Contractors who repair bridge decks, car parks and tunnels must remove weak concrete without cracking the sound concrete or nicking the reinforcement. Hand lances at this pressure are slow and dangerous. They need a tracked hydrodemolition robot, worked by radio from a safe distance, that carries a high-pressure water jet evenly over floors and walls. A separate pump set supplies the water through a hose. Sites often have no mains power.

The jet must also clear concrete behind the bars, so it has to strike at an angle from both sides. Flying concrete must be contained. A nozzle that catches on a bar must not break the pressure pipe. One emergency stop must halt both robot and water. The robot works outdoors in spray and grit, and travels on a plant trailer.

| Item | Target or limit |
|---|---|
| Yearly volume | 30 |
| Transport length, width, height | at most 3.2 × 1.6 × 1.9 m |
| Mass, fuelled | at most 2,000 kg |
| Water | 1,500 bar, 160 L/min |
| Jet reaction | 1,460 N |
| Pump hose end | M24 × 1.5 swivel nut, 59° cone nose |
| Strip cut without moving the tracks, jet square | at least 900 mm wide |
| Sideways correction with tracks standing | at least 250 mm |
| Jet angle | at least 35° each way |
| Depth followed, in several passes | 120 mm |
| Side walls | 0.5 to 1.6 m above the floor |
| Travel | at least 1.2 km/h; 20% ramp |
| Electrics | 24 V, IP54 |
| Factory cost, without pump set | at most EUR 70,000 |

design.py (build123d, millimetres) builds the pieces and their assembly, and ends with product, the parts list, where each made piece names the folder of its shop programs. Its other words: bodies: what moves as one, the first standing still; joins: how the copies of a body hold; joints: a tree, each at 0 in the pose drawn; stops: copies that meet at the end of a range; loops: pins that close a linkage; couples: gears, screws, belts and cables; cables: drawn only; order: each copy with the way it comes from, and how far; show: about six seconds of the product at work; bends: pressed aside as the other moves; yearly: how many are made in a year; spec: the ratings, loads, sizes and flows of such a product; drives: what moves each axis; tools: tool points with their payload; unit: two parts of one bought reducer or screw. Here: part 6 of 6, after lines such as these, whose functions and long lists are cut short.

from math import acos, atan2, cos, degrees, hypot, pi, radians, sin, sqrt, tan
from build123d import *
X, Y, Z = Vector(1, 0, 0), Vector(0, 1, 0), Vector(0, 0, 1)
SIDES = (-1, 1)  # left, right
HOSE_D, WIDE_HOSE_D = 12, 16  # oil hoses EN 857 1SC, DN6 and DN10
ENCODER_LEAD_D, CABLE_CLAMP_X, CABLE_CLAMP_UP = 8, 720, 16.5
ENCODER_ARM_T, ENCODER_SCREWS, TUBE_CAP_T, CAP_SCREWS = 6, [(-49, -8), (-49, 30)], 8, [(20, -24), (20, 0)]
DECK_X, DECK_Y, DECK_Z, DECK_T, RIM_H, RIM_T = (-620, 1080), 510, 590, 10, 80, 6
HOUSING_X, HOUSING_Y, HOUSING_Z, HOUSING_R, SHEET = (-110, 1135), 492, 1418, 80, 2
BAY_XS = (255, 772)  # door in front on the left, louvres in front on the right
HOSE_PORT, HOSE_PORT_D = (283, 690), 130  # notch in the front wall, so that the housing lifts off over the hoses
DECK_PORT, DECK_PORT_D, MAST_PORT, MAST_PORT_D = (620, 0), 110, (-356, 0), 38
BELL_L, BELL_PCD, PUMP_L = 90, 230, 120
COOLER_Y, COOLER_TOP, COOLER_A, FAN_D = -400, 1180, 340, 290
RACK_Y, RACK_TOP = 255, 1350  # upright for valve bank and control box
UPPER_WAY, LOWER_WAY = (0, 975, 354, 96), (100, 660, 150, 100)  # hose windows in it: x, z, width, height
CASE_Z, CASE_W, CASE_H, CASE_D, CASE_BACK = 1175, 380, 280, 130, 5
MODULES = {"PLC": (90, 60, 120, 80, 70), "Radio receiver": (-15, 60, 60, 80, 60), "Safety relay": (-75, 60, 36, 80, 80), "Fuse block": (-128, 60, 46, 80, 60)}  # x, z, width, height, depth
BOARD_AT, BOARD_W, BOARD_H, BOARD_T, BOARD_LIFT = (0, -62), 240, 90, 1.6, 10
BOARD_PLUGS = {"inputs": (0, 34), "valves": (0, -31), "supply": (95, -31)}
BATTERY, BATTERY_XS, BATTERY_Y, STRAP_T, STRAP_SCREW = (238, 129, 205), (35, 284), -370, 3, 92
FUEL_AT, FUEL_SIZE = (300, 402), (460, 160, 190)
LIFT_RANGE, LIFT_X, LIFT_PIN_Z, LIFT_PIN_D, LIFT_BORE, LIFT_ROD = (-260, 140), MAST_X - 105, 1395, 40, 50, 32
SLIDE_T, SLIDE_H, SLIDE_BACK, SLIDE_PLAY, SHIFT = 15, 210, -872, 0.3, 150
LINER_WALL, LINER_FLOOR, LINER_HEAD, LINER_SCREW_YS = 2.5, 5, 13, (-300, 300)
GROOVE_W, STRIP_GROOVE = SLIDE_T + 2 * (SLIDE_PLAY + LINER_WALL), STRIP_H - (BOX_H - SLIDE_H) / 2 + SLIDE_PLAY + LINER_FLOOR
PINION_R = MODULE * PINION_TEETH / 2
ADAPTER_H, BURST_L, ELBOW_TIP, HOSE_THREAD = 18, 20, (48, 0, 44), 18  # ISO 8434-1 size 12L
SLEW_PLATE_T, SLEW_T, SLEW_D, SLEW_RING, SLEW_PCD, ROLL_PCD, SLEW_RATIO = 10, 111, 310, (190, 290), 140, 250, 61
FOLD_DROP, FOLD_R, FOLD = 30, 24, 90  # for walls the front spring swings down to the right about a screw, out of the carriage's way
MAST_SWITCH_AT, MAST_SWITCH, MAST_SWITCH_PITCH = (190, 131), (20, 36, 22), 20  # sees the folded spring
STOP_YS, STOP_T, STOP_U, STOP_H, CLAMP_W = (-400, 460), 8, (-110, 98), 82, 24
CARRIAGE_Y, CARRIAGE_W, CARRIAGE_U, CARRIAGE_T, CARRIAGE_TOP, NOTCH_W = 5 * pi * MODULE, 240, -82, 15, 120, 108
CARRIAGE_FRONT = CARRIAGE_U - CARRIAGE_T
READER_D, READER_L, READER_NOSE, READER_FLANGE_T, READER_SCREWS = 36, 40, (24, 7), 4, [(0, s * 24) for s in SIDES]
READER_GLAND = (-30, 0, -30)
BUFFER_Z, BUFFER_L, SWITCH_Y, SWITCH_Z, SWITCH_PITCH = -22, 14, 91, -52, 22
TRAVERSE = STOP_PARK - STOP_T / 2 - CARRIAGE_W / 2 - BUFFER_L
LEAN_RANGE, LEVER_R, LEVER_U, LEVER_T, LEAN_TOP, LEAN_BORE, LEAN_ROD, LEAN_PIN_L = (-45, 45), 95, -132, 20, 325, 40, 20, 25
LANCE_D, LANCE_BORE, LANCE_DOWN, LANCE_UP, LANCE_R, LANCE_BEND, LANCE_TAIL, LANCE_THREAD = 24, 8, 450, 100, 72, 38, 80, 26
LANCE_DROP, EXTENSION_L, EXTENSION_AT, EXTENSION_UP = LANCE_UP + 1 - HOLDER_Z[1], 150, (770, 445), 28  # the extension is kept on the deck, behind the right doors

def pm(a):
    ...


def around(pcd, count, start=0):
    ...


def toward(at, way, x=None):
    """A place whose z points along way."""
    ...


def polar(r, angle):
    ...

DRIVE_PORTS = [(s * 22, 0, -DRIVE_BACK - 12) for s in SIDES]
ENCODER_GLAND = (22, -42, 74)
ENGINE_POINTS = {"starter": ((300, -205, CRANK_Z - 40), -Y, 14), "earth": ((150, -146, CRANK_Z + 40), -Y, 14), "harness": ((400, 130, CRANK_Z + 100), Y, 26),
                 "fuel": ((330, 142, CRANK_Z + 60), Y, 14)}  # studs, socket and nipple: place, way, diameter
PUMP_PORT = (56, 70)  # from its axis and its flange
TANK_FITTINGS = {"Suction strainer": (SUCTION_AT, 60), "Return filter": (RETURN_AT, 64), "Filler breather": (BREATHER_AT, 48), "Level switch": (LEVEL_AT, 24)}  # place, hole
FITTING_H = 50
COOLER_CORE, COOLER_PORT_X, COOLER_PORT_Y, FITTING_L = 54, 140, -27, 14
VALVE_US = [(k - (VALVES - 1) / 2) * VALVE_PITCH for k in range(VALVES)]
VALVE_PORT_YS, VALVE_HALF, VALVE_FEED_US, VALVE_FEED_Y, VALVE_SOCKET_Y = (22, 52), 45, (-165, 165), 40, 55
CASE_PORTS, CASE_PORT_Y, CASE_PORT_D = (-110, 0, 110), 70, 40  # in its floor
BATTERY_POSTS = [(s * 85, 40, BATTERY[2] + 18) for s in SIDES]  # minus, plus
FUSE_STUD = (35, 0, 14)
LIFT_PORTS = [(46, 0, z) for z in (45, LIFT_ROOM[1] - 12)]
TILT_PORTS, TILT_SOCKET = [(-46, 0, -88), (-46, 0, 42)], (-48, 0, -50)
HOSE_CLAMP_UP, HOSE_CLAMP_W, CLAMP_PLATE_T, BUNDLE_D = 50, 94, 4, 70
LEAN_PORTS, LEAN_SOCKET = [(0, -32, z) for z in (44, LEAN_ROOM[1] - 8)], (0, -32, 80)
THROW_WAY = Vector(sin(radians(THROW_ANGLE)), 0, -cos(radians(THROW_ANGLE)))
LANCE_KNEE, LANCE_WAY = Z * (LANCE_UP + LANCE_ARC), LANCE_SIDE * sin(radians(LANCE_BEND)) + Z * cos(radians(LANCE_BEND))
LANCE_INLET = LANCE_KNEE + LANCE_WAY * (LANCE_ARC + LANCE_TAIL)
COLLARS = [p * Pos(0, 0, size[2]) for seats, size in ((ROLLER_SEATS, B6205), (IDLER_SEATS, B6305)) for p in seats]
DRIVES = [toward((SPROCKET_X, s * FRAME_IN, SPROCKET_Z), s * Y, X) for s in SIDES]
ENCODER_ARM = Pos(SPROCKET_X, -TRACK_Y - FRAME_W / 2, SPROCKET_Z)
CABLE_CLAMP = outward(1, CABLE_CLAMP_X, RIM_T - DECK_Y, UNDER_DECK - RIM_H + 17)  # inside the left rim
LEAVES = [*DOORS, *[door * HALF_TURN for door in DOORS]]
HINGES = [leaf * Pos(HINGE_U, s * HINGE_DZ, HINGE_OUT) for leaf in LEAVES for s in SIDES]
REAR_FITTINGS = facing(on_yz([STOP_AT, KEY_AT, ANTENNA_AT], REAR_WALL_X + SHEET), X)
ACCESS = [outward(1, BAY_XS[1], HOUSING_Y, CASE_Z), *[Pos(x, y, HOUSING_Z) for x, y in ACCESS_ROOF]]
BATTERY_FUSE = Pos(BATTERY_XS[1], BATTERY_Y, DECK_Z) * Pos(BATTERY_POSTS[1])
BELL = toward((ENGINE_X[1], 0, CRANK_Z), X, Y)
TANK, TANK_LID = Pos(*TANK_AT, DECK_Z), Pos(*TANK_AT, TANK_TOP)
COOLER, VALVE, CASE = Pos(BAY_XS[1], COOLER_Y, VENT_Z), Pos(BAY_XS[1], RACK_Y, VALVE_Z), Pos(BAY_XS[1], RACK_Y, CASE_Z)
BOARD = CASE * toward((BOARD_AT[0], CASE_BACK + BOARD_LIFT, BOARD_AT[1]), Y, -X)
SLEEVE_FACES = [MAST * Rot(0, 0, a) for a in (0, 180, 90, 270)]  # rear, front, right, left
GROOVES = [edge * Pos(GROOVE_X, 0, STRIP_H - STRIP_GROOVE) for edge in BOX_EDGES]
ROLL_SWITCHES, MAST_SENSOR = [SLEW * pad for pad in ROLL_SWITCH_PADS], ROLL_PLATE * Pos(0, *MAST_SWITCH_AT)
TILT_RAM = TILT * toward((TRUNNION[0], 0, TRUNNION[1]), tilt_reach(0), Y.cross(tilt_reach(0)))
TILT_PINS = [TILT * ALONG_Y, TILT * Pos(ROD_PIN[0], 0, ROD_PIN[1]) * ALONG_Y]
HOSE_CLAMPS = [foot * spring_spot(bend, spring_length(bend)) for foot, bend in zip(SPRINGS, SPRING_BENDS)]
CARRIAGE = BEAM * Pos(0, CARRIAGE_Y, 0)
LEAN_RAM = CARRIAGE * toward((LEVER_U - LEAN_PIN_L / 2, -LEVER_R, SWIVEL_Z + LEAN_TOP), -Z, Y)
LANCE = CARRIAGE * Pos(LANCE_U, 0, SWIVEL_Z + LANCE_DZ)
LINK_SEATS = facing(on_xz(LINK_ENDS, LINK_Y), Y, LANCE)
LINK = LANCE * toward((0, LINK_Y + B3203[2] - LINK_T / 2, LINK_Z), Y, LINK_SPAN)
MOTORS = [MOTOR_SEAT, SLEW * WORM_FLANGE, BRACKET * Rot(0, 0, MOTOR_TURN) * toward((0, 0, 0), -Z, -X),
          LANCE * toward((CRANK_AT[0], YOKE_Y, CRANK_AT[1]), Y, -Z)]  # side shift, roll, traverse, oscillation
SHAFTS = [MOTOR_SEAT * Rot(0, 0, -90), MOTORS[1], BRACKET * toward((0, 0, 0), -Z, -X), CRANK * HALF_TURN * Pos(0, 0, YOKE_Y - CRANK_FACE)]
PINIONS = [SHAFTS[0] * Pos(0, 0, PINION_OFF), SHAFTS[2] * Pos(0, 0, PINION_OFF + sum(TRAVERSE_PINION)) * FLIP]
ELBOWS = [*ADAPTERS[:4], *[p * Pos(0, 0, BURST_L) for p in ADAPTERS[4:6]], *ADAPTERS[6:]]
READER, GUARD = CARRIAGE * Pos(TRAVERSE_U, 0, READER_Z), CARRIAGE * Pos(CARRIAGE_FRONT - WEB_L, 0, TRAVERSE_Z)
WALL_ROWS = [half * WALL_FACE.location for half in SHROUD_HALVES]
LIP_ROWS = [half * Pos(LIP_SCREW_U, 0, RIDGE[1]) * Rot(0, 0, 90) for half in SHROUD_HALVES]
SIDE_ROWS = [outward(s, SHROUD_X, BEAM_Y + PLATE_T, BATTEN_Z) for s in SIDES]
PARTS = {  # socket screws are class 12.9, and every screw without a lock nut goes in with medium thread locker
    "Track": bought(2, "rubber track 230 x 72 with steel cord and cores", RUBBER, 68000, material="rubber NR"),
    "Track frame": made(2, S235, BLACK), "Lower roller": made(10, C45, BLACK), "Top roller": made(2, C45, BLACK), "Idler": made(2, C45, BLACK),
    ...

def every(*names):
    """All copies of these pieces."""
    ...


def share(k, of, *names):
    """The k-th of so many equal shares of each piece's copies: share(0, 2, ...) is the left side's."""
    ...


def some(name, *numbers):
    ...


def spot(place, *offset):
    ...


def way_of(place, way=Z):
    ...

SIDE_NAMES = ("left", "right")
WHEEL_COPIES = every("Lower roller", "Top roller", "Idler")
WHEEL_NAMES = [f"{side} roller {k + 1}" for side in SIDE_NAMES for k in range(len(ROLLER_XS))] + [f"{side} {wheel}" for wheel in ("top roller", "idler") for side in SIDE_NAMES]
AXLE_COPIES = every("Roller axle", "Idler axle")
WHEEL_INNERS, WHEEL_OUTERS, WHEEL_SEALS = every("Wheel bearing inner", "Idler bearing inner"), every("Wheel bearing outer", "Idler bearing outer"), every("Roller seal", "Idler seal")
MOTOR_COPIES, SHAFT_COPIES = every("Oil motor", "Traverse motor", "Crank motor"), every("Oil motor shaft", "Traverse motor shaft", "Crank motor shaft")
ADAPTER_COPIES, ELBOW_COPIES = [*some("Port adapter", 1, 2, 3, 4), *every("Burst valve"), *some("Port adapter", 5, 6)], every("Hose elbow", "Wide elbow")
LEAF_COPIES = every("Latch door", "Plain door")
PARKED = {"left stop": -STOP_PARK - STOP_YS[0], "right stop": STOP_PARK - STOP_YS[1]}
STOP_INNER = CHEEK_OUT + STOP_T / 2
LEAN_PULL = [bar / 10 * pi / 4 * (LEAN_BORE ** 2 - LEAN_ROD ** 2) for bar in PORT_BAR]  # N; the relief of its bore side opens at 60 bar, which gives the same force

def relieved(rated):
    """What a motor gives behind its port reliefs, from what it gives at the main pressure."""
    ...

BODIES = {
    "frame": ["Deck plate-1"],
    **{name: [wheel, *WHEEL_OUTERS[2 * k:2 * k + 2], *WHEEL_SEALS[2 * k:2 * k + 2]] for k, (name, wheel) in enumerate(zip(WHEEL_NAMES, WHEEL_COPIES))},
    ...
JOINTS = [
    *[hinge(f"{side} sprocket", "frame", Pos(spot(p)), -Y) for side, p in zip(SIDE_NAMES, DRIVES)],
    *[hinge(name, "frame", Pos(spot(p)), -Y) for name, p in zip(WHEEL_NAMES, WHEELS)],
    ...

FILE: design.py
def welds(base, *others):
    return [[other, base, "weld"] for other in others]


def presses(first, second):
    return [[a, b, "press"] for a, b in zip(first, second)]


def twice(copies):
    return [copy for copy in copies for _ in range(2)]


JOINS = [  # MIG fillets on the steel, TIG on the stainless; 309L filler where they meet
    *[join for k in (0, 1) for join in (
        *welds(f"Track frame-{k + 1}", *share(k, 2, "Roller post", "Motor plate", "Guide packer", "Gusset", "Lashing ring"), "Front cross tube-1", "Rear cross tube-1"),
        *welds(f"Fork guide-{k + 1}", *share(k, 2, "Guide packer", "Tension plate"), "Front cross tube-1"), *welds(f"Fork bridge-{k + 1}", *share(k, 2, "Fork arm", "Fork slider")),
        *welds("Rear cross tube-1", *share(k, 2, "Tube cap", "Gusset", "Motor plate")),
        *welds(f"Bearer-{k + 1}", *share(k, 2, "Bearer front cap", "Bearer rear cap"), *every("Front cross tube", "Rear cross tube", "Joist")),
        *welds(("Left side-1", "Right side-1")[k], *every("Housing roof", "Front wall", "Rear wall"), *share(k, 2, "Louvre rail"), *share(k, 4, "Hinge base"), *share(k + 2, 4, "Hinge base")),
        *[join for rail in share(k, 2, "Louvre rail") for join in welds(rail, *share(k, 2, "Louvre slat"))],
        *welds(f"Tank wall-{k + 1}", "Tank base-1", "Tank rim-1", "Tank baffle-1"), *welds("Duct flange-1", f"Duct wall-{k + 1}"), *welds("Louvre baffle-1", f"Louvre rail-{k + 3}"),
        *[join for cheek in share(k, 2, "Tilt cheek") for join in welds(cheek, f"Pin sleeve-{k + 1}")],
        *welds(f"Mast wall-{k + 1}", "Mast foot-1", f"Screw bar-{k + 3}", f"Hatch frame-{k + 1}"),
        *welds(f"Sleeve end-{k + 1}", *every("Sleeve side"), *share(k, 2, "Cover bar")), *welds(f"Cover side-{k + 1}", *every("Cover front", "Cover rear", "Cover top")),
        *welds(f"Box post-{k + 1}", "Sleeve end-2", "Box back-1"), *welds(("Box floor-1", "Box top-1")[k], f"Box rail-{k + 1}", *every("Box back", "Box end")),
        *welds(f"Box rail-{k + 1}", *every("Box end")),
        *welds(f"Tilt lug-{k + 1}", "Roll plate-1", "Tilt boss-1"), *welds(f"Cheek tube-{k + 1}", *share(k, 2, "Tilt cheek")),
        *welds(f"Spring shelf-{k + 1}", *share(k, 2, "Shelf gusset")), *welds(f"Stop plate-{k + 1}", f"Toggle latch-{k + 1}"),
        *welds(f"Bracket web-{k + 1}", *every("Carriage plate", "Motor bracket", "Encoder seat")), *welds(f"Carriage rib-{k + 1}", "Carriage plate-1"),
        *welds(f"Side plate-{k + 1}", *some("Shroud roof", k + 1, 4 - k)), share(k, 2, "Shroud roof") + ["weld"],
        *[join for roof in share(k, 2, "Shroud roof") for join in welds(roof, *some("Nut strip", k + 1, k + 3))])],
    *welds("Deck plate-1", *every("Side rim", "End rim", "Joist", "Nut bar", "Cooler stand", "Control stand", "Battery chock", "Water clamp", "Extension clamp")),
    *[join for k, leaf in enumerate(LEAF_COPIES) for join in welds(leaf, *share(k, 4, "Hinge flap"))], *welds("Left side-1", "Exhaust collar-1"), *welds("Side rim-1", "Cable clamp-1"),  # by its steel plate
    every("Tank wall") + ["weld"], every("Mast wall") + ["weld"], *welds("Cover top-1", "Cover front-1", "Cover rear-1"),
    *welds("Rear wall-1", *some("Screw bar", 1, 2)), *welds("Right side-1", *some("Screw bar", 5, 6)), *welds("Housing roof-1", *some("Screw bar", 7, 8, 9, 10)),
    *welds("Shelf doubler-1", "Cover front-1", "Cover side-2"), *welds("Cover front-1", "Spring shelf-2"), *welds("Tank base-1", "Tank baffle-1"), every("Duct wall") + ["weld"],
    *[[sleeve, cheek, "weld"] for sleeve, cheek in zip(every("Rod sleeve"), every("Tilt cheek"))],
    *welds("Beam-1", *every("Tilt cheek", "Beam plug", "Rack saddle")), *welds("Carriage plate-1", "Motor bracket-1", "Lean boss-1"),
    *welds("Swivel shaft-1", "Lean lever-1", "Yoke back-1"), *welds("Yoke back-1", "Near cheek-1", "Motor cheek-1"),
    *presses(WHEEL_INNERS, twice(AXLE_COPIES)), *presses(WHEEL_OUTERS, twice(WHEEL_COPIES)), *presses(WHEEL_SEALS, twice(WHEEL_COPIES)),
    *presses(every("Vee bearing outer"), twice(every("Vee roller"))),
    ["Swivel bearing inner-3", "Crank carrier-1", "press"], *presses(every("Swivel bearing outer"), twice(["Swivel housing-1"]) + ["Crank case-1"]),
    *presses(every("Link bearing inner"), ["Eccentric-1", "Link stud-1"]), *presses(every("Link bearing outer"), every("Link", "Link tongue")), *presses(twice(["Shear pin-1"]), every("Link", "Link tongue")),
    *presses(every("Tilt bush"), twice(["Tilt boss-1"])), *presses(every("Pivot bush"), every("Near cheek", "Motor cheek")),
    ["Roll magnet-1", "Roll plate-1", "glue"], *[["Duct seal-1", wall, "glue"] for wall in every("Duct wall")], *[share(k, 2, "Stop magnet", "Stop plate") + ["glue"] for k in (0, 1)],
    *welds("Exhaust pipe-1", "Exhaust flange-1"), *welds("Box floor-1", "Motor seat-1"),
    ["Lance-1", "Lance collar-1", "clamp"], ["Lance extension-1", "Extension clamp-1", "clamp"],
    *[["Exhaust hose-1", pipe, "clamp"] for pipe in every("Exhaust pipe", "Tailpipe")], ["Exhaust packing-1", "Exhaust collar-1", "press"],
    ["Edge trim-1", "Front wall-1", "clamp"], ["Battery fuse-1", "Battery-2", "clamp"],
    *[[g, "Deck plate-1", "snap"] for g in every("Deck grommet", "Mast grommet")], *[[g, "Control case-1", "snap"] for g in every("Case grommet")],
]


def put(copies, way=None, travel=300, **more):
    """A step of the assembly; copies that don't touch each other may share one."""
    return {"put": [copies] if isinstance(copies, str) else copies, **({"from": tuple(Vector(way)), "travel": travel} if way is not None else {}), **more}


def one_by_one(copies, way, travel=300):
    return [put(copy, way, travel) for copy in copies]


def sided(*names, travel=300, inward=False):
    """Each piece's left copies from the left, then its right ones from the right."""
    return [put(share(k, 2, name), Y * (-s if inward else s), travel) for name in names for k, s in enumerate(SIDES)]


def group(name, *steps):
    return {"group": name, "steps": list(steps)}


def wheel_group(k):
    ends = [way_of(COLLARS[2 * k + i]) for i in (0, 1)]
    return group(WHEEL_NAMES[k], put(WHEEL_COPIES[k]), put(AXLE_COPIES[k], ends[0], 200),
                 *[put([WHEEL_INNERS[2 * k + i], WHEEL_OUTERS[2 * k + i]], ends[i], 80) for i in (0, 1)], *[put(f"Axle collar-{2 * k + i + 1}", ends[i], 60) for i in (0, 1)],
                 *[put(WHEEL_SEALS[2 * k + i], ends[i], 60) for i in (0, 1)])


def motor_steps(k, *first):
    """The motor with what sits on its shaft, then its screws and elbows."""
    back = -Vector(way_of(MOTORS[k]))
    unit = [MOTOR_COPIES[k], SHAFT_COPIES[k]]
    fit = [group(f"motor {k + 1}", put(unit), *first), put(f"@motor {k + 1}", back, 120)] if first else [put(unit, back, 120)]
    return [*fit, put(share(k, 4, "Motor screw"), back, 130), *[put(copies[2 * k:2 * k + 2], way_of(MOTORS[k], Y), 20) for copies in (ADAPTER_COPIES, ELBOW_COPIES)]]


def pinion_steps(k):
    return put(every("Shift pinion", "Traverse pinion")[k], way_of(SHAFTS[2 * k]), 60), put(f"Pinion screw-{k + 1}", way_of(PINIONS[k], -X), 30)


def spring_steps(k):
    return put([f"Spring plug-{k + 1}", ("Front hose spring-1", "Rear hose spring-1")[k], *share(k, 2, "Clamp plate", "Hose clamp")], Z, 100), put(f"Spring screw-{k + 1}", -Z, 25)


def skirt_steps(sheet, batten, screws, way):
    return put(sheet, way, 60), put(batten, way, 60), put(screws, way, 60)


ORDER = [
    # Chassis and deck, welded
    put("Rear cross tube-1"), put(every("Track frame"), -Z), *sided("Tube cap"), put(every("Gusset"), Z), *sided("Motor plate", "Roller post", inward=True, travel=200), *sided("Lashing ring"),
    put(every("Guide packer"), Z), put(every("Fork guide"), Z), put(every("Tension plate"), Z), put("Front cross tube-1", Z),
    put(every("Bearer"), Z), put(every("Bearer front cap"), -X), put(every("Bearer rear cap"), X),
    group("deck", put("Deck plate-1"), put(every("Nut bar"), -Z), put(every("Joist"), -Z), put(every("End rim"), -Z), *sided("Side rim"), put("Cable clamp-1", -Z),
          put(every("Cooler stand", "Control stand", "Battery chock", "Water clamp", "Extension clamp"), Z)),
    put("@deck", Z, 400),
    # Running gear
    *[step for k, side in enumerate(SIDE_NAMES) for step in (group(f"{side} fork", put(f"Fork bridge-{k + 1}"), put(share(k, 2, "Fork arm"), -X), put(f"Fork slider-{k + 1}", X)), put(f"@{side} fork", -X, 400))],
    group("tension 1", put("Tension screw-1"), put("Tension nut-1", -X)), group("tension 2", put("Tension screw-2"), put("Tension nut-2", -X)), put("@tension 1", X, 100), put("@tension 2", X, 100),
    *[wheel_group(k) for k in range(14)], *[put(f"@{name}", -Z, 200) for name in WHEEL_NAMES[:10]], *[put(f"@{side} top roller", s * Y) for side, s in zip(SIDE_NAMES, SIDES)],
    *[put(f"@{side} idler", -X) for side in SIDE_NAMES], *sided("Axle washer", travel=60),
    *[put([nut for nut, p in zip(every("Axle nut"), COLLARS) if way_of(p)[1] * s > 0], s * Y, 40) for s in SIDES],
    *[put(share(k, 2, "Travel motor", "Travel hub"), s * Y, 400) for k, s in enumerate(SIDES)], *sided("Sprocket", "Sprocket screw"),
    *[put(some("Travel motor screw", *[6 * k + i for i in places]), path=[tuple(-s * 45 * Y), tuple(way)]) for k, s in enumerate(SIDES) for places, way in (((1, 2, 3, 5, 6), 600 * X), ((4,), -300 * Z))],
    put("Encoder magnet-1", -Y), put(every("Track"), in_place="wound"),
    *one_by_one([every("Encoder arm"), every("Encoder arm screw"), every("Step encoder"), every("Encoder screw")], -Y),
    # Power unit and controls
    put(every("Deck grommet", "Mast grommet"), Z, 60), put("Lance extension-1", X, 120), put("Valve bank-1", Y), put(every("Valve screw"), -Y, 60),
    group("controls", put("Control case-1"), put(every("Case grommet"), -Z, 60), put(every(*MODULES, "Valve board"), Y), put(every("Module screw", "Board screw"), Y)),
    put("@controls", Y), put(every("Case screw"), Y), put(every("Case nut"), -Y, 30),
    put(every("Battery", "Fuel tank", "Engine mount"), Z), put(every("Battery strap"), Z), put(every("Strap screw", "Fuel tank screw", "Battery fuse"), Z, 30),
    group("power unit", put("Engine-1"), put("Bell housing-1", X), put(every("Bell screw"), X), put("Oil pump-1", X), put(every("Pump screw"), X),
          group("exhaust", put("Exhaust flange-1"), put("Exhaust pipe-1", -X)), put("@exhaust", -X), put(every("Exhaust screw"), -X, 40), put("Exhaust hose-1", -Y, 60),
          group("duct", put("Duct flange-1"), *one_by_one(every("Duct wall"), Y, 400), put("Duct seal-1", Y, 60)), put("@duct", Y), put(every("Duct screw"), Y, 400)),
    put("@power unit", Z, 900), put(every("Engine bolt"), Z, 40),
    group("tank", put("Tank base-1"), *one_by_one(every("Tank wall", "Tank baffle", "Tank rim", "Tank gasket", "Tank lid"), Z, 600), put(every("Tank lid screw"), Z),
          put(every(*TANK_FITTINGS), Z, 600), put(every("Fitting screw"), Z), put("Drain plug-1", -Z, 40)),
    put("@tank", Z, 900), put(every("Tank screw"), Z, 40),
    put("Oil cooler-1", -Y), put(every("Cooler screw"), Y, 60),
    # Mast, lift and cross slide
    put(every("Lift barrel", "Lift rod"), Z), put(every("Lift screw"), Z, 40),
    group("mast", put("Mast wall-1"), put(["Hatch frame-1", "Screw bar-3"], Y, 100), group("wall 2", put("Mast wall-2"), put(["Hatch frame-2", "Screw bar-4"], -Y, 100)), put("@wall 2", X + Y, 500),
          put("Mast foot-1", -Z), put("Mast cap-1", Z), put(share(1, 2, "Panel screw"), Z), *sided("Hatch", "Hatch screw"), *one_by_one([every("Lift stop"), every("Lift stop screw")], -Y)),
    put("@mast", Z, 1000), put(every("Foot bolt"), Z, 60),
    group("sleeve", put("Sleeve end-2"), put(every("Sleeve side"), X), put("Sleeve end-1", X), put(some("Cover bar", 1, 2), X), put(some("Cover bar", 3, 4), -X), put(every("Box post"), -X),
          put("Box back-1", -X), *[step for k, plate in enumerate(("Box floor-1", "Box top-1")) for step in (put(plate, -X), put(f"Box rail-{k + 1}", -X))], *sided("Box end"), put("Motor seat-1", -Z),
          *[step for k, face in enumerate(SLEEVE_FACES) for step in (*one_by_one([share(k, 4, "Pad shim"), share(k, 4, "Slide pad")], way_of(face, -X), 100), put(share(k, 4, "Pad screw"), way_of(face, X), 40))]),
    put("@sleeve", Z, 900), put("Lift pin-1", -X, 500), put("Large pin cap-1", X, 30), put("Pin screw-1", X, 40), put("Large pin cap-2", -X, 30), put("Pin screw-2", -X, 40),
    group("cover", put("Cover top-1"), put("Cover front-1", -X), put("Cover rear-1", X), *sided("Cover side"), put("Shelf doubler-1", X, 100), put("Spring shelf-2", -X), put(share(1, 2, "Shelf gusset"), -X - Z), *spring_steps(1)),
    put("@cover", Z, 900), *sided("Cover screw"), 
    *[group(f"strip {k + 1}", put(f"Guide strip-{k + 1}"), put(f"Slide liner-{k + 1}", way_of(p), 40), put(share(k, 2, "Liner screw"), way_of(p), 40)) for k, p in enumerate(GROOVES)],
    put("@strip 1", -X), put(share(0, 2, "Strip screw"), -X),
    group("slide", put("Slide plate-1"), *one_by_one(every("Rack bar", "Rack shim", "Shift rack"), X), put(every("Shift rack screw"), -X), *one_by_one(every("Slew spacer", "Slew plate"), -X),
          put(every("Slew housing", "Slew ring", "Slew worm"), -X), put(every("Slew screw"), X)),
    put("@slide", path=[(0, 0, STRIP_GROOVE - LINER_FLOOR + 3), (-300, 0, 0)]), put("@strip 2", Z, 500), put(share(1, 2, "Strip screw"), -X), *motor_steps(0, *pinion_steps(0)), *motor_steps(1),
    *[step for k, p in enumerate(ROLL_SWITCHES) for step in one_by_one([share(k, 2, "Roll switch"), share(k, 2, "Roll switch screw")], way_of(p, -X), 40)],
    # Roll plate, beam and carriage
    group("roll plate", put("Tilt boss-1"), *sided("Tilt lug"), put("Roll plate-1", X), put("Roll magnet-1", X, 30), *sided("Tilt bush"),
          put("Grease nipple-1", Z, 30), put("Mast switch-1", -X), put(every("Mast switch screw"), -X),
          group("hose mast", put("Spring shelf-1"), put(share(0, 2, "Shelf gusset"), -X - Z), *spring_steps(0)), put("@hose mast", -X), put(every("Fold screw"), -X)),
    put("@roll plate", -X), put(every("Roll screw"), -X), put(every("Tilt barrel", "Tilt rod"), -X), *sided("Trunnion pin", "Trunnion screw"),
    group("beam", put("Beam-1"), *sided("Beam plug"), put(every("Rack saddle"), -X), put(some("Tilt cheek", 1, 3), X), *sided("Cheek tube"), put(some("Tilt cheek", 2, 4), X),
          *sided("Pin sleeve", "Rod sleeve"), put("Beam rack-1", Z), put(every("Beam rack washer"), Z), put(every("Beam rack screw"), Z)),
    put("@beam", -X), put(every("Tilt pin", "Rod pin"), -Y, 500), put(["Large pin cap-3", "Small pin cap-1"], Y), put(["Large pin cap-4", "Small pin cap-2"], -Y),
    put(some("Pin screw", 3, 5), Y), put(some("Pin screw", 4, 6), -Y),
    group("yoke", put("Swivel shaft-1"), put("Lean lever-1", -X), put("Yoke back-1", -X), put(every("Near cheek", "Motor cheek"), -X), *sided("Pivot bush")),
    # The first bearing is pressed to its shoulder; the second, by a plate on both its rings, until it meets the spacer, with the first inner ring backed
    *[group(f"vee {k + 1}", put(f"Vee roller-{k + 1}"), put(share(2 * k + 1, 8, "Vee bearing inner", "Vee bearing outer"), -X, 60), put(f"Vee spacer-{k + 1}", X, 80),
            put(share(2 * k, 8, "Vee bearing inner", "Vee bearing outer"), X, 60), put(f"Vee stud-{k + 1}", -X), put(f"Stud washer-{k + 1}", X), put(f"Stud screw-{k + 1}", X)) for k in range(4)],
    group("swivel", put("Swivel housing-1"), put(["Swivel bearing inner-1", "Swivel bearing outer-1"], -X), put("Swivel spacer-1", X), put(["Swivel bearing inner-2", "Swivel bearing outer-2"], X)),
    group("crank", put("Crank case-1"), put(["Swivel bearing inner-3", "Swivel bearing outer-3"], Y), put("Crank carrier-1", Y), put("Eccentric-1", Y), put(every("Eccentric screw"), Y)),
    group("link", put("Link-1"), put("Link tongue-1", Y), put("Shear pin-1", way_of(LINK, Y), 60), *[put(share(k, 2, "Link bearing inner", "Link bearing outer"), Y) for k in (0, 1)]),
    group("carriage", put("Carriage plate-1"), put("Motor bracket-1", Z), put(every("Bracket web", "Lean boss"), -X), put("Encoder seat-1", -X), put(every("Carriage rib"), X),
          put("Rib tie-1", X), put(every("Tie screw"), X), put("Traverse encoder-1", path=[(0, 0, -READER_NOSE[1] - 1), (-150, 0, 0)]), put(every("Traverse encoder screw"), -Z, 60),
          put("Pinion guard-1", -X), put(every("Guard screw"), -X),
          *[put(f"@vee {k + 1}", X) for k in range(4)], put(every("Stud nut"), -X), *sided("Buffer"), put(every("End switch", "Whip eye"), -X), put(every("Switch screw"), -X),
          put("@swivel", X), put(every("Swivel screw"), -X), put("@yoke", -X), *one_by_one([every(name) for name in ("Swivel washer", "Swivel shaft screw", "Swivel cap", "Swivel cap screw")], X),
          put(every("Lean barrel", "Lean rod"), -X, 30), put(every("Lean screw"), -X, 60), put("Lance holder-1", Z), *sided("Pivot screw"), put("Link stud-1", Y),
          *motor_steps(3), put("@crank", Y), put(every("Crank case screw"), Y), put("Carrier screw-1", THROW_WAY, 60), put("@link", Y), put(every("Link cap"), Y), put(every("Link cap screw"), Y)),
    put("@carriage", Y, 900), *motor_steps(2, put("Encoder magnet-2", -Z, 40), *pinion_steps(1)),
    *[step for k, (side, s) in enumerate(zip(SIDE_NAMES, SIDES)) for step in (group(f"{side} stop", put(f"Stop plate-{k + 1}"), put(share(k, 2, "Toggle latch", "Toggle handle"), -Z), put(f"Stop magnet-{k + 1}", -s * Y, 30)),
                                                                               put(f"@{side} stop", s * Y, 400))],
    # Shroud, lance and housing
    group("shroud", put("Side plate-1"), put(some("Shroud roof", 1, 4), Y), put(some("Shroud roof", 2, 3), Y), put("Side plate-2", Y),
          *[put(strip, -Vector(way_of(row)), 60) for strip, row in zip(every("Nut strip"), WALL_ROWS + LIP_ROWS)],
          *[step for k in (0, 1) for step in (*skirt_steps(f"Long skirt-{k + 1}", f"Long batten-{k + 1}", some("Skirt screw", *range(8 * k + 1, 8 * k + 9)), way_of(WALL_ROWS[k])),
                                              *skirt_steps(f"Slot lip-{k + 1}", f"Long batten-{k + 3}", share(k, 2, "Lip screw"), Z))],
          *[step for k in (0, 1) for step in skirt_steps(f"Side skirt-{k + 1}", f"Side batten-{k + 1}", some("Skirt screw", *range(3 * k + 17, 3 * k + 20)), way_of(SIDE_ROWS[k]))]),
    put("@shroud", -X, 700), *sided("Side plate screw"), put("Lance collar-1", path=[(0, 0, -30), (-300, 0, 0)]), put("Lance-1", Z, 700), put(every("Lance screw"), Y, 110),
    put("Nozzle-1", -Z, 60), put("Nozzle nut-1", -Z, 80),
    *[group(f"{side} louvre", put(share(k, 2, "Louvre rail")), put(share(k, 2, "Louvre slat"), X, 420)) for k, side in enumerate(SIDE_NAMES)],
    group("housing", put("Housing roof-1"), put(every("Front wall", "Rear wall"), -Z), put("Left side-1", -Y), put("Right side-1", Y), put("@left louvre", Y), put("@right louvre", -Y), put("Louvre baffle-1", -Y),
          put("Exhaust collar-1", -Y), put("Exhaust packing-1", -Y), put(some("Screw bar", 5, 6), -Y), put(some("Screw bar", 7, 8, 9, 10), -Z),
          *[put(leaf, way_of(p)) for leaf, p in zip(LEAF_COPIES, LEAVES)], *[put(share(k, 8, "Hinge base", "Hinge flap"), way_of(p)) for k, p in enumerate(HINGES)],
          *[put(share(k, 2, "Latch housing", "Latch knob"), s * Y) for k, s in enumerate(SIDES)], *sided("Latch nut", "Latch tongue", "Tongue screw", inward=True),
          put("Edge trim-1", -Z), put(some("Screw bar", 1, 2), -X), put(every("Emergency stop", "Key switch", "Antenna", "Service panel"), X), put(every("Switch nut"), -X), put(share(0, 2, "Panel screw"), X)),
    put("@housing", Z, 1200), put(every("Housing screw"), Z, 40), put("Tailpipe-1", -Y, 60),
    # The housing's leads are plugged in, and the case is shut, through the opening in the right side
    put("Control lid-1", Y), put(every("Lid screw"), Y),
    *[step for k, p in enumerate(ACCESS) for step in one_by_one([share(k, 3, "Access panel"), share(k, 3, "Access screw")], way_of(p), 60)],
]


# ---------------------------------------------------------------- Hoses and wiring

HOSE, WIRE, LIVE, SLEEVE = "black rubber", "black plastic", "red plastic", "#77787c plastic"


def at(body, point, way):
    return [body, tuple(Vector(point)), tuple(Vector(way).normalized())]


def fixed(point, way):
    return at("frame", point, way)


def on(body, place, point, way):
    return at(body, spot(place, *point), way_of(place, Vector(way)))


def back(run):
    return [at(body, point, -Vector(way)) for body, point, way in run[::-1]]


def cable(d, finish, *run):
    return {"d": d, "finish": finish, "through": list(run)}


def strand(run, u, v, side=Y):
    """A hose that lies at u, v from the middle of a bundle."""
    points = []
    for body, point, way in run:
        side = (side - Vector(way) * side.dot(Vector(way))).normalized()
        points.append(at(body, Vector(point) + side * u + Vector(way).cross(side) * v, way))
    return points


def pair(run, k, d, side=Y):
    return strand(run, SIDES[k] * (d + 1) / 2, 0, side)


def valve_port(section, k):
    return on("frame", VALVE, (VALVE_US[section], VALVE_PORT_YS[k], -VALVE_HALF - FITTING_L), -Z)


def elbow(body, motor, k):
    return on(body, ELBOWS[2 * motor + k], ELBOW_TIP, -X)


def terminal(name, u):
    """Into the lower terminal strip of a unit in the control case."""
    x, z, _, h, d = MODULES[name]
    return on("frame", CASE, (x + u, CASE_BACK + d - 18, z - h / 2), Z)


def bridge(first, u, second, v):
    """Between the upper terminal strips of two units."""
    (x0, z, _, h, d), x1 = MODULES[first], MODULES[second][0]
    return cable(4, WIRE, on("frame", CASE, (x0 + u, 40, z + h / 2), Z), on("frame", CASE, ((x0 + u + x1 + v) / 2, 40, z + h / 2 + 22), X * (x1 - x0)), on("frame", CASE, (x1 + v, 40, z + h / 2), -Z))

def plug(name):
    return on("frame", BOARD, (*BOARD_PLUGS[name], BOARD_T), Z)


def into_case(port, du, dv):
    """Through the stand's upper window and up through a grommet."""
    x = BAY_XS[1] + CASE_PORTS[port] + du
    return fixed((x, RACK_Y, UPPER_WAY[1] - dv), Y), fixed((x, RACK_Y + CASE_PORT_Y + dv, CASE_Z - CASE_H / 2), Z)


def tank_top(name, way):
    return on("frame", TANK_LID, (*TANK_FITTINGS[name][0], FITTING_H), way)


def post(battery, k):
    return on("frame", Pos(BATTERY_XS[battery], BATTERY_Y, DECK_Z), BATTERY_POSTS[k], Z)


def engine_point(name):
    point, way, _ = ENGINE_POINTS[name]
    return fixed(point, -way)


def deck_port(u, v):
    return fixed((DECK_PORT[0] + u, DECK_PORT[1] + v, DECK_Z - DECK_T / 2), -Z)


def to_deck_port(section, k, u, v):
    """Aslant through the stand's lower window, and round the tank's corner."""
    x, slant = BAY_XS[1] + VALVE_US[section] - 30, ((-1, -0.8, -1), (-1, -1, -0.6))[k]
    return valve_port(section, k), fixed((x, RACK_Y - 2, LOWER_WAY[1] + 20), slant), fixed((700, 155 + u, 700 + v), (-1, -1, 0.5)), deck_port(u, v)


def tie(body, point, way):
    """A cable tie round the bundle's sleeve, with its cut tail."""
    ring, r = toward(point, way), BUNDLE_D / 2 + 1
    return cable(4, "white plastic", *[on(body, ring, polar(r, k * pi / 2), polar(1, (k + 1) * pi / 2)) for k in range(5)], on(body, ring, (r + 6, 35, 0), (0.3, 1, 0)))


def clamp(body, k):
    return on(body, HOSE_CLAMPS[k], (0, 0, HOSE_CLAMP_UP), -X)


# The two springs bend after the bundle and so give it 650 of slack: rolled and shifted all the way, their feet lie 750 apart, against 1140 of springs and bundle
TRUNK = [fixed((550, *HOSE_PORT), -X), fixed((HOUSING_X[0], *HOSE_PORT), -X), fixed((-400, 385, 680), (-1, 0.1, 0.1)), fixed((-590, 390, 880), Z), at("lift", (-300, 390, 1390), (0.15, 0, 1)),
         clamp("lift", 1), at("lift", (-760, 470, 1622), (-1, -0.1, -0.55)), clamp("hose mast", 0), at("head roll", (-1410, 450, 1520), (-1, 0.03, 0.05)),
         at("tilt", (-1598, 285, 1515), (-0.05, -1, -0.25)), at("traverse", (-1498, 92, 1295), (0.2, -0.35, -0.9))]
INNER_SLOTS = around(2 * WIDE_HOSE_D + 2, 6)
OUTER_SLOTS, LEAD_SLOTS = (around(BUNDLE_D - HOSE_D - 3, 6, start) for start in (30, 180))
LOOPS = {  # from the bundle to each drive
    "side shift": [at("lift", (-765, 445, 1465), (0.4, -0.2, -1)), at("lift", (-642, 372, 1280), (0.2, -0.1, -1)), at("lift", (-638, 355, 1000), (0, -0.2, -1)), at("lift", (-735, 190, 825), (-0.6, -0.8, -0.1))],
    "roll": [at("side shift", (-850, 330, 1545), (-0.2, -1, -0.2))],
    "tilt": [at("side shift", (-930, 350, 1330), (-0.3, -0.2, -1)), at("head roll", (-1000, 200, 960), (-0.3, -0.5, -1)), at("head roll", (-1068, 110, 765), (-0.6, -0.8, 0))],
    "lance angle": [at("traverse", (-1528, 75, 1130), (0, -0.2, -1))],
    "oscillation": [at("traverse", (-1610, 40, 1125), (-0.75, -0.2, -1)), at("lance angle", (-1682, 12, 960), (-0.15, -0.05, -1))],
}
HEAD_HOSES = [cable(d, HOSE, valve_port(section, k), *strand(TRUNK[:stations], *slots[2 * (section % 3) + k]), *pair(LOOPS.get(name, []), k, d, X if name == "lance angle" else Y), *ends)
              for k in (0, 1) for section, (name, d, stations, slots, *ends) in enumerate((
                  ("side shift", HOSE_D, 6, OUTER_SLOTS, elbow("lift", 0, k)), ("roll", HOSE_D, 6, OUTER_SLOTS, elbow("side shift", 1, k)),
                  ("tilt", HOSE_D, 7, OUTER_SLOTS, on("tilt barrel", TILT_RAM, Vector(TILT_PORTS[k]) + (-45, 45, -20), (0, -1, 1 - k / 2)), on("tilt barrel", TILT_RAM, TILT_PORTS[k], X)),
                  ("traverse", WIDE_HOSE_D, 10, INNER_SLOTS, elbow("traverse", 2, k)), ("lance angle", HOSE_D, 11, INNER_SLOTS, on("lean barrel", LEAN_RAM, LEAN_PORTS[k], Y)),
                  ("oscillation", WIDE_HOSE_D, 11, INNER_SLOTS, elbow("lance angle", 3, 1 - k))))]
PUMP_PORTS = [on("frame", BELL, (s * PUMP_PORT[0], 0, BELL_L + PUMP_PORT[1]), X) for s in SIDES]
FEEDS = [on("frame", VALVE, (u, VALVE_FEED_Y, VALVE_HALF + FITTING_L), s * Z) for s, u in zip(SIDES, VALVE_FEED_US)]
COOLER_PORTS = [on("frame", COOLER, (s * COOLER_PORT_X, COOLER_PORT_Y, COOLER_A / 2 + FITTING_L), -s * Z) for s in SIDES]
END_SWITCHES = [on("traverse", CARRIAGE, (CARRIAGE_FRONT - 10, s * (SWITCH_Y + 24), SWITCH_Z), X) for s in SIDES]

SENSOR_ENDS = [  # stations of the trunk, place in it, and the rest of the way
    *[(11, slot, at("traverse", (-1462, CARRIAGE_Y + s * 145, 1100), (0.1, 0.3 * s, -1)), end) for s, slot, end in zip(SIDES, around(8, 4), END_SWITCHES)],
    (11, around(8, 4)[2], on("traverse", READER, (-100, 10, -30), -Z), on("traverse", READER, (-75, 0, -68), X), on("traverse", READER, (-54, 0, -49), Z), on("traverse", READER, READER_GLAND, X)),
    (11, around(8, 4)[3], at("traverse", (-1500, 20, 1130), (0, -0.4, -1)), on("lean barrel", LEAN_RAM, LEAN_SOCKET, Y)),
    (7, LEAD_SLOTS[1], *strand(LOOPS["tilt"], 0, 8), on("tilt barrel", TILT_RAM, Vector(TILT_SOCKET) + (-35, 35, 0), -Y), on("tilt barrel", TILT_RAM, TILT_SOCKET, X)),
    (7, LEAD_SLOTS[2], at("head roll", (-1010, 300, 1370), (-0.3, -0.3, -1)), on("head roll", MAST_SENSOR, (-MAST_SWITCH[0] / 2, MAST_SWITCH[1] / 2, 0), -Y)),
    (6, LEAD_SLOTS[3], at("side shift", (-900, 260, 1420), (-0.2, -0.6, -1)), on("side shift", ROLL_SWITCHES[0], (-10, -16, 0), X)),
    (6, LEAD_SLOTS[0], at("side shift", (-925, 260, 1330), (0, -0.3, -1)), at("side shift", (-935, 150, 1010), (0, -0.8, -1)), at("side shift", (-945, -90, 950), (0, -1, 0.3)),
     at("side shift", (-955, -175, 1005), (0, 0.2, 1)), on("side shift", ROLL_SWITCHES[1], (-10, -16, 0), X)),
]


def sensor_lead(k, stations, slot, *ends):
    """From the PLC out through the case's middle grommet, and along the trunk."""
    du, dv = around(24, len(SENSOR_ENDS))[k]
    return cable(4, WIRE, *back([into_case(1, du, dv)[1], terminal("PLC", -22 + 6 * k)]), fixed((700, 345 + dv, 975 + du), -X), fixed((570 + du, 345 + dv, 900), -Z),
                 fixed((555 + du, 305 + dv, 760), (-0.3, -0.3, -1)), *strand([fixed((470, *HOSE_PORT), -X), *TRUNK[1:stations]], *slot), *ends)


# Oil: tank > strainer > pump, 35 L/min, 160 bar > valve bank > cooler > return filter > tank. Nine valves, two hoses each: side shift, roll, tilt, traverse, lance angle, oscillation, lift, left and right track.
#   Spare flow passes the unloader at the pressure of the heaviest load. Cutting takes 15 L/min for the crank and 6.4 for the traverse; each track takes 17.5.
#   These have DN10 hoses: out and back, the crank's lose 5 bar with VG46 oil at 40 C and 13 at 20 C, the traverse's 2 and 5. The others, under 10 L/min, have DN6.
#   The spring brakes of the wheel motors are lifted by their own working pressure, and close when it fails.
#   The traverse motor has no brake. On an upright beam the carriage stands on 17 bar: its valve's closed centre holds that, and the burst valves if a hose fails.
#   The PLC makes up the motor's leakage; with the engine stopped, and so the water, the carriage creeps a few mm a second onto its lower buffer.
#   Port reliefs (PORT_BAR) keep the traverse under what a stop plate holds. The crank's only guard its motor: near dead centre they limit no force, so the link has its shear pin.
#   Snagged along the beam, the lance swings away on the lean cylinder's reliefs at 1.4 to 1.7 kN on the nozzle, less than the traverse pushes or the tube yields at.
#   Upright that is 8.3 kN on a vee roller, 4.1 kN on each of its bearings and 350 MPa in its stud.
# Air: in at the rear slots, 0.12 m2 > past the controls > engine fan, 0.2 m3/s > fins > duct > right louvres. The cooler's fan runs with the engine and blows 0.35 m3/s out at the left louvres.
# Water: 1500 bar, 160 L/min from the separate pump set. Its hose is held in the clamp on the deck, runs through both hose clamps, hangs by its stocking and whip check
#   from the eye on the carriage, and ends in a slack loop; a vented M24 x 1.5 swivel nut draws its 59 degree cone into the lance's seat.
# 24 V start rail: two batteries in series, charged by the 25 A alternator > starter, 150 A, 25 mm2.
# 24 V control rail: 30 A fuse on the battery post, 6 mm2 > key switch > fuse block. 3 A way: PLC 0.4 A, radio receiver 0.15 A; 7.5 A: cooler fan 4.2 A;
#   10 A: engine harness (starter relay, stop solenoid).
# 24 V valve rail, 15 A way: safety relay > valve board > 18 coils of 0.8 A, nine at most at once. The stop button and the receiver's stop channel open the relay:
#   all valves centre, the engine stops and the radio link stops the water pump.
# PLC outputs, pulsed to set the speeds > valve board, one MOSFET and diode a coil. PLC inputs, 24 V, 0.3 A in all from the 3 A way, each by its own lead:
#   traverse encoder: absolute over the pinion's 5.5 turns and zeroed at the beam's middle when it is fitted, so it needs no homing and knows nothing of the stops;
#   two end switches: they only teach where the hand-set stops stand, at creep speed; each pass ramps down over its last 60 and turns short of them;
#   lean stroke sensor: sets and repeats the lance angle; with the encoder it gives traverse_limit. Outside that, with either signal lost,
#   or with the lance pushed 2 degrees off its angle, the relay stops carriage and water;
#   tilt stroke sensor and mast switch: TILT_FREE; two roll switches: each ends the roll in its direction; step encoder; oil level and temperature switch;
CABLES = [
    cable(BUNDLE_D, SLEEVE, *TRUNK[4:]), *[tie(*station) for station in (TRUNK[6], *TRUNK[8:])], *HEAD_HOSES,
    *[cable(2 * HOSE_D + 4, WIRE, *run) for run in ([TRUNK[-1], *LOOPS["lance angle"]], LOOPS["side shift"], LOOPS["tilt"][1:])],  # spiral wrap
    cable(2 * WIDE_HOSE_D + 4, WIRE, TRUNK[-1], *LOOPS["oscillation"]),
    *[cable(HOSE_D, HOSE, *to_deck_port(6, k, -26, 8 * s), fixed((480, 8 * s, 440), -X), fixed((-290, 8 * s, 430), -X), fixed((MAST_PORT[0], 8 * s, 500), Z), fixed((MAST_PORT[0], 8 * s, DECK_Z), Z),
            *[fixed((MAST_PORT[0], 8, 950), Z)] * k, on("frame", Pos(LIFT_X, 0, DECK_Z), LIFT_PORTS[k], -X)) for k, s in enumerate(SIDES)],
    *[cable(WIDE_HOSE_D, HOSE, *to_deck_port(7 + i, k, 22 * k, 16 * s), on("frame", DRIVES[i], DRIVE_PORTS[k], Z)) for i, s in enumerate(SIDES) for k in (0, 1)],
    cable(34, HOSE, tank_top("Suction strainer", Z), fixed((720, -50, 1240), (-1, -0.5, 0)), fixed((630, -170, 940), -Z), PUMP_PORTS[0]),
    cable(21, HOSE, PUMP_PORTS[1], fixed((620, 150, 900), (0, 0.2, 1)), fixed((FEEDS[0][1][0], 230, 975), Y), FEEDS[0]),
    cable(24, HOSE, FEEDS[1], fixed((930, 250, 985), (0, -1, 0.7)), fixed((925, 200, 1100), Z), fixed((915, 60, 1260), -Y), fixed((912, -320, 1280), -Y), COOLER_PORTS[1]),
    cable(24, HOSE, COOLER_PORTS[0], fixed((750, -320, 1270), X + Y), tank_top("Return filter", -Z)),
    cable(9, HOSE, on("frame", Pos(*FUEL_AT, DECK_Z), (0, 0, FUEL_SIZE[2] + FITTING_L), Z), fixed((315, 320, 890), -Y), engine_point("fuel")),
    cable(10, LIVE, post(0, 1), fixed((160, -330, 853), X), *back([post(1, 0)])), cable(10, LIVE, post(1, 1), fixed((335, -300, 860), (-1, 0.8, 0)), fixed((300, -262, 810), (0, 0.6, -1)), engine_point("starter")),
    cable(10, WIRE, post(0, 0), fixed((40, -290, 885), (1, 0.4, 0)), engine_point("earth")),
    cable(6, LIVE, on("frame", BATTERY_FUSE, FUSE_STUD, Z), fixed((500, -220, 940), X + Y), fixed((580, 80, 985), (0.3, 1, 0)), *into_case(0, -9, 0), terminal("Fuse block", -14)),
    cable(6, WIRE, post(0, 0), fixed((80, -280, 930), X), fixed((490, -210, 950), X + Y), fixed((570, 90, 995), (0.3, 1, 0)), *into_case(0, -4, -8), terminal("Fuse block", -4)),
    cable(8, WIRE, *back([engine_point("harness")]), fixed((520, 185, 960), X), *into_case(0, 5, -7), terminal("Safety relay", -10)),
    cable(14, WIRE, plug("valves"), on("frame", CASE, (CASE_PORTS[1], CASE_PORT_Y, -CASE_H / 2), -Z), on("frame", VALVE, (0, VALVE_SOCKET_Y, VALVE_HALF + 26), -Z)),
    cable(6, LIVE, plug("supply"), terminal("Safety relay", 8)), cable(7, WIRE, plug("inputs"), terminal("PLC", -50)),
    bridge("Fuse block", 12, "Safety relay", -10), bridge("Safety relay", 10, "Radio receiver", -20), bridge("Radio receiver", 20, "PLC", -48),
    *[cable(6, WIRE, on("frame", p, (0, 0, -depth), -Z), fixed((982, y, 1170), -Z), fixed((935, y, 1005), -X), into_case(2, *slot)[1], terminal(name, u))
      for p, (depth, y, slot, name, u) in zip(REAR_FITTINGS, ((48, 335, (-9, 0), "Safety relay", 0), (48, 322, (0, 0), "Fuse block", 12), (18, 348, (0, 9), "Radio receiver", 0)))],
    cable(6, WIRE, on("frame", COOLER, (0, 74, 0), Y), fixed((735, -305, 1000), (-1, 0.3, 0)), fixed((700, -100, 1010), Y), fixed((790, 205, 985), X), *into_case(2, 0, -9), terminal("Fuse block", 4)),
    cable(5, WIRE, tank_top("Level switch", Z), fixed((930, 60, 1175), (-0.3, 1, 0)), fixed((895, 205, 1080), -Z), *into_case(2, 9, 0), terminal("PLC", 30)),
    cable(ENCODER_LEAD_D, WIRE, on("frame", ENCODER_ARM * Pos(0, -ENCODER_ARM_T, 0), ENCODER_GLAND, Z), fixed((722, -545, 410), Z),  # bowed out, clear of the track
          *[on("frame", CABLE_CLAMP, (0, v, CABLE_CLAMP_UP), Y) for v in pm(15)], fixed((715, -450, 568), Y), fixed((690, -240, 530), Y),
          *back([deck_port(0, -36)]), fixed((700, 120, 760), (0, 0.4, 1)), *into_case(0, 8, 4), terminal("PLC", -30)),
    *[sensor_lead(k, *run) for k, run in enumerate(SENSOR_ENDS)],
]

FLOOR_WORK = {"lift": LIFT_RANGE[0], "tilt": 0}
product = {
    "name": "Tracked hydrodemolition robot",
    "yearly": 30,
    "pieces": {name: {**({} if "bought" in spec else {"folder": name.lower().replace(" ", "_")}), **spec} for name, (_, spec) in PARTS.items()},
    "bodies": BODIES,
    "joins": JOINS,
    "joints": JOINTS,
    "stops": [
        *[{"joint": "lift", "at": at, "between": ["Lift rod-1", "Lift barrel-1"]} for at in LIFT_RANGE],
        *[{"joint": "hose mast", "at": at, "between": ["Spring shelf-1", "Fold screw-2"]} for at in (0, FOLD)],
        {"joint": "lance height", "at": -LANCE_DROP, "between": ["Lance-1", "Lance holder-1"]}, {"joint": "lance height", "at": 0, "between": ["Lance collar-1", "Lance holder-1"]},
        *[{"joint": "side shift", "at": at, "between": ["Rack bar-1", f"Box end-{k + 1}"]} for k, at in enumerate(pm(SHIFT))],
        *[{"joint": "traverse", "at": at - CARRIAGE_Y, "between": [f"Buffer-{k + 1}", f"Stop plate-{k + 1}"]} for k, at in enumerate(pm(TRAVERSE))],
        *[{"joint": f"{side} stop", "at": PARKED[f"{side} stop"], "between": share(k, 2, "Toggle latch", "Side plate")} for k, side in enumerate(SIDE_NAMES)],
        *[{"joint": f"{side} stop", "at": SIDES[k] * STOP_INNER - STOP_YS[k], "between": [f"Stop plate-{k + 1}", f"Tilt cheek-{2 * k + 2}"]} for k, side in enumerate(SIDE_NAMES)],
    ],
    "loops": [
        {"between": ["tilt rod", "tilt"], "at": spot(TILT_PINS[1]), "axis": tuple(Y)},
        {"between": ["lean rod", "lance angle"], "at": spot(LEAN_RAM, 0, 0, LEAN_TOP), "axis": tuple(X)},
        {"between": ["link", "oscillation"], "at": spot(LINK_SEATS[1]), "axis": tuple(Y)},
    ],
    "couples": [
        *[{"follows": f"{side} idler", "drive": f"{side} sprocket", "between": share(k, 2, "Idler", "Sprocket"), "belt": f"Track-{k + 1}"} for k, side in enumerate(SIDE_NAMES)],
        {"follows": "shift pinion", "drive": "side shift", "ratio": -degrees(1 / PINION_R), "between": ["Shift pinion-1", "Shift rack-1"]},
        {"follows": "traverse pinion", "drive": "traverse", "ratio": -degrees(1 / PINION_R), "between": ["Traverse pinion-1", "Beam rack-1"]},
        {"follows": "roll worm", "drive": "head roll", "ratio": SLEW_RATIO, "between": ["Slew worm-1", "Slew ring-1"], "unit": True},
    ],
    "bends": [[lip, "Lance-1"] for lip in every("Slot lip")],
    "drives": [  # 140 bar rated, 160 peak. The "brake" of lift and tilt is a load-holding valve, that of the roll its self-locking worm
        *[{"joint": f"{side} sprocket", "by": share(k, 2, "Travel motor", "Travel hub"), "rated": 1150, "peak": 1350, "speed": 160, "brake": True} for k, side in enumerate(SIDE_NAMES)],
        {"joint": "lift", "by": ["Lift barrel-1", "Lift rod-1"], "rated": 25000, "peak": 29000, "speed": 40, "brake": True},
        {"joint": "side shift", "by": ["Oil motor-1", "Oil motor shaft-1"], "rated": 4500, "peak": 5200, "speed": 60},
        {"joint": "head roll", "by": ["Oil motor-2", "Oil motor shaft-2"], "rated": 2700, "peak": 3100, "speed": 12, "brake": True},
        # The tilt cylinder pushes with 1500 at 0 degrees, where the head weighs on it with 500, and with 2480 to 3030 from 20 degrees on
        {"joint": "tilt", "by": ["Tilt barrel-1", "Tilt rod-1"], "rated": 2400, "peak": 2750, "speed": 8, "brake": True},
        {"joint": "traverse", "by": ["Traverse motor-1", "Traverse motor shaft-1"], **relieved(4500), "speed": 250},
        # What the lean cylinder's reliefs hold with the lance upright; at 45 degrees it is 450 to 540. The jet's reaction passes through the swivel and asks none of it
        {"joint": "lance angle", "by": ["Lean barrel-1", "Lean rod-1"], "rated": round(LEAN_PULL[0] * LEVER_R / 1000), "peak": round(LEAN_PULL[1] * LEVER_R / 1000), "speed": 45},
        {"joint": "crank", "by": ["Crank motor-1", "Crank motor shaft-1"], **relieved(90), "speed": 1800},
    ],
    "tools": [{"on": "Nozzle nut-1", "at": spot(LANCE, 0, 0, -LANCE_DOWN - 24), "payload_kg": 149}],  # no weight, but the jet's reaction of 1460 N along the lance
    "cables": CABLES,
    "order": ORDER,
    "show": [
        {"move": {**FLOOR_WORK, "lance angle": 15, "traverse": -280}, "seconds": 1.2},
        {"move": {**FLOOR_WORK, "lance angle": 15, "traverse": 260, "crank": 720}, "seconds": 1.5},
        {"move": {**FLOOR_WORK, "lance angle": -15, "crank": 900, "left sprocket": 55, "right sprocket": 55}, "seconds": 0.8},
        {"move": {**FLOOR_WORK, "lance angle": -15, "traverse": -200, "crank": 1440}, "seconds": 1.3},
        {"move": {"lift": 100, "tilt": 50, "lance angle": 35, "crank": 1440, "head roll": 20, "side shift": 100}, "seconds": 1.7},
    ],
    "spec": {
        "grams": 1800000,
        "size": [2900, 1390, 1720], "volts": 24, "mates": [["Lance-1", "M24x1.5"]],
        "ip": 54,  # of the electrics; the louvred housing only sheds rain
        "loads": [{"on": "Lance holder-1", "newtons": 1460, "way": [0, 0, 1], "at": spot(LANCE)}, {"in": "Lance-1", "bar": 1500}],
        "flows": [{"of": "water", "bar": 1500, "in": spot(LANCE, *(LANCE_INLET - 3 * LANCE_WAY)), "out": spot(LANCE, 0, 0, -LANCE_DOWN - 22), "bore": 2.4}],
    },
}
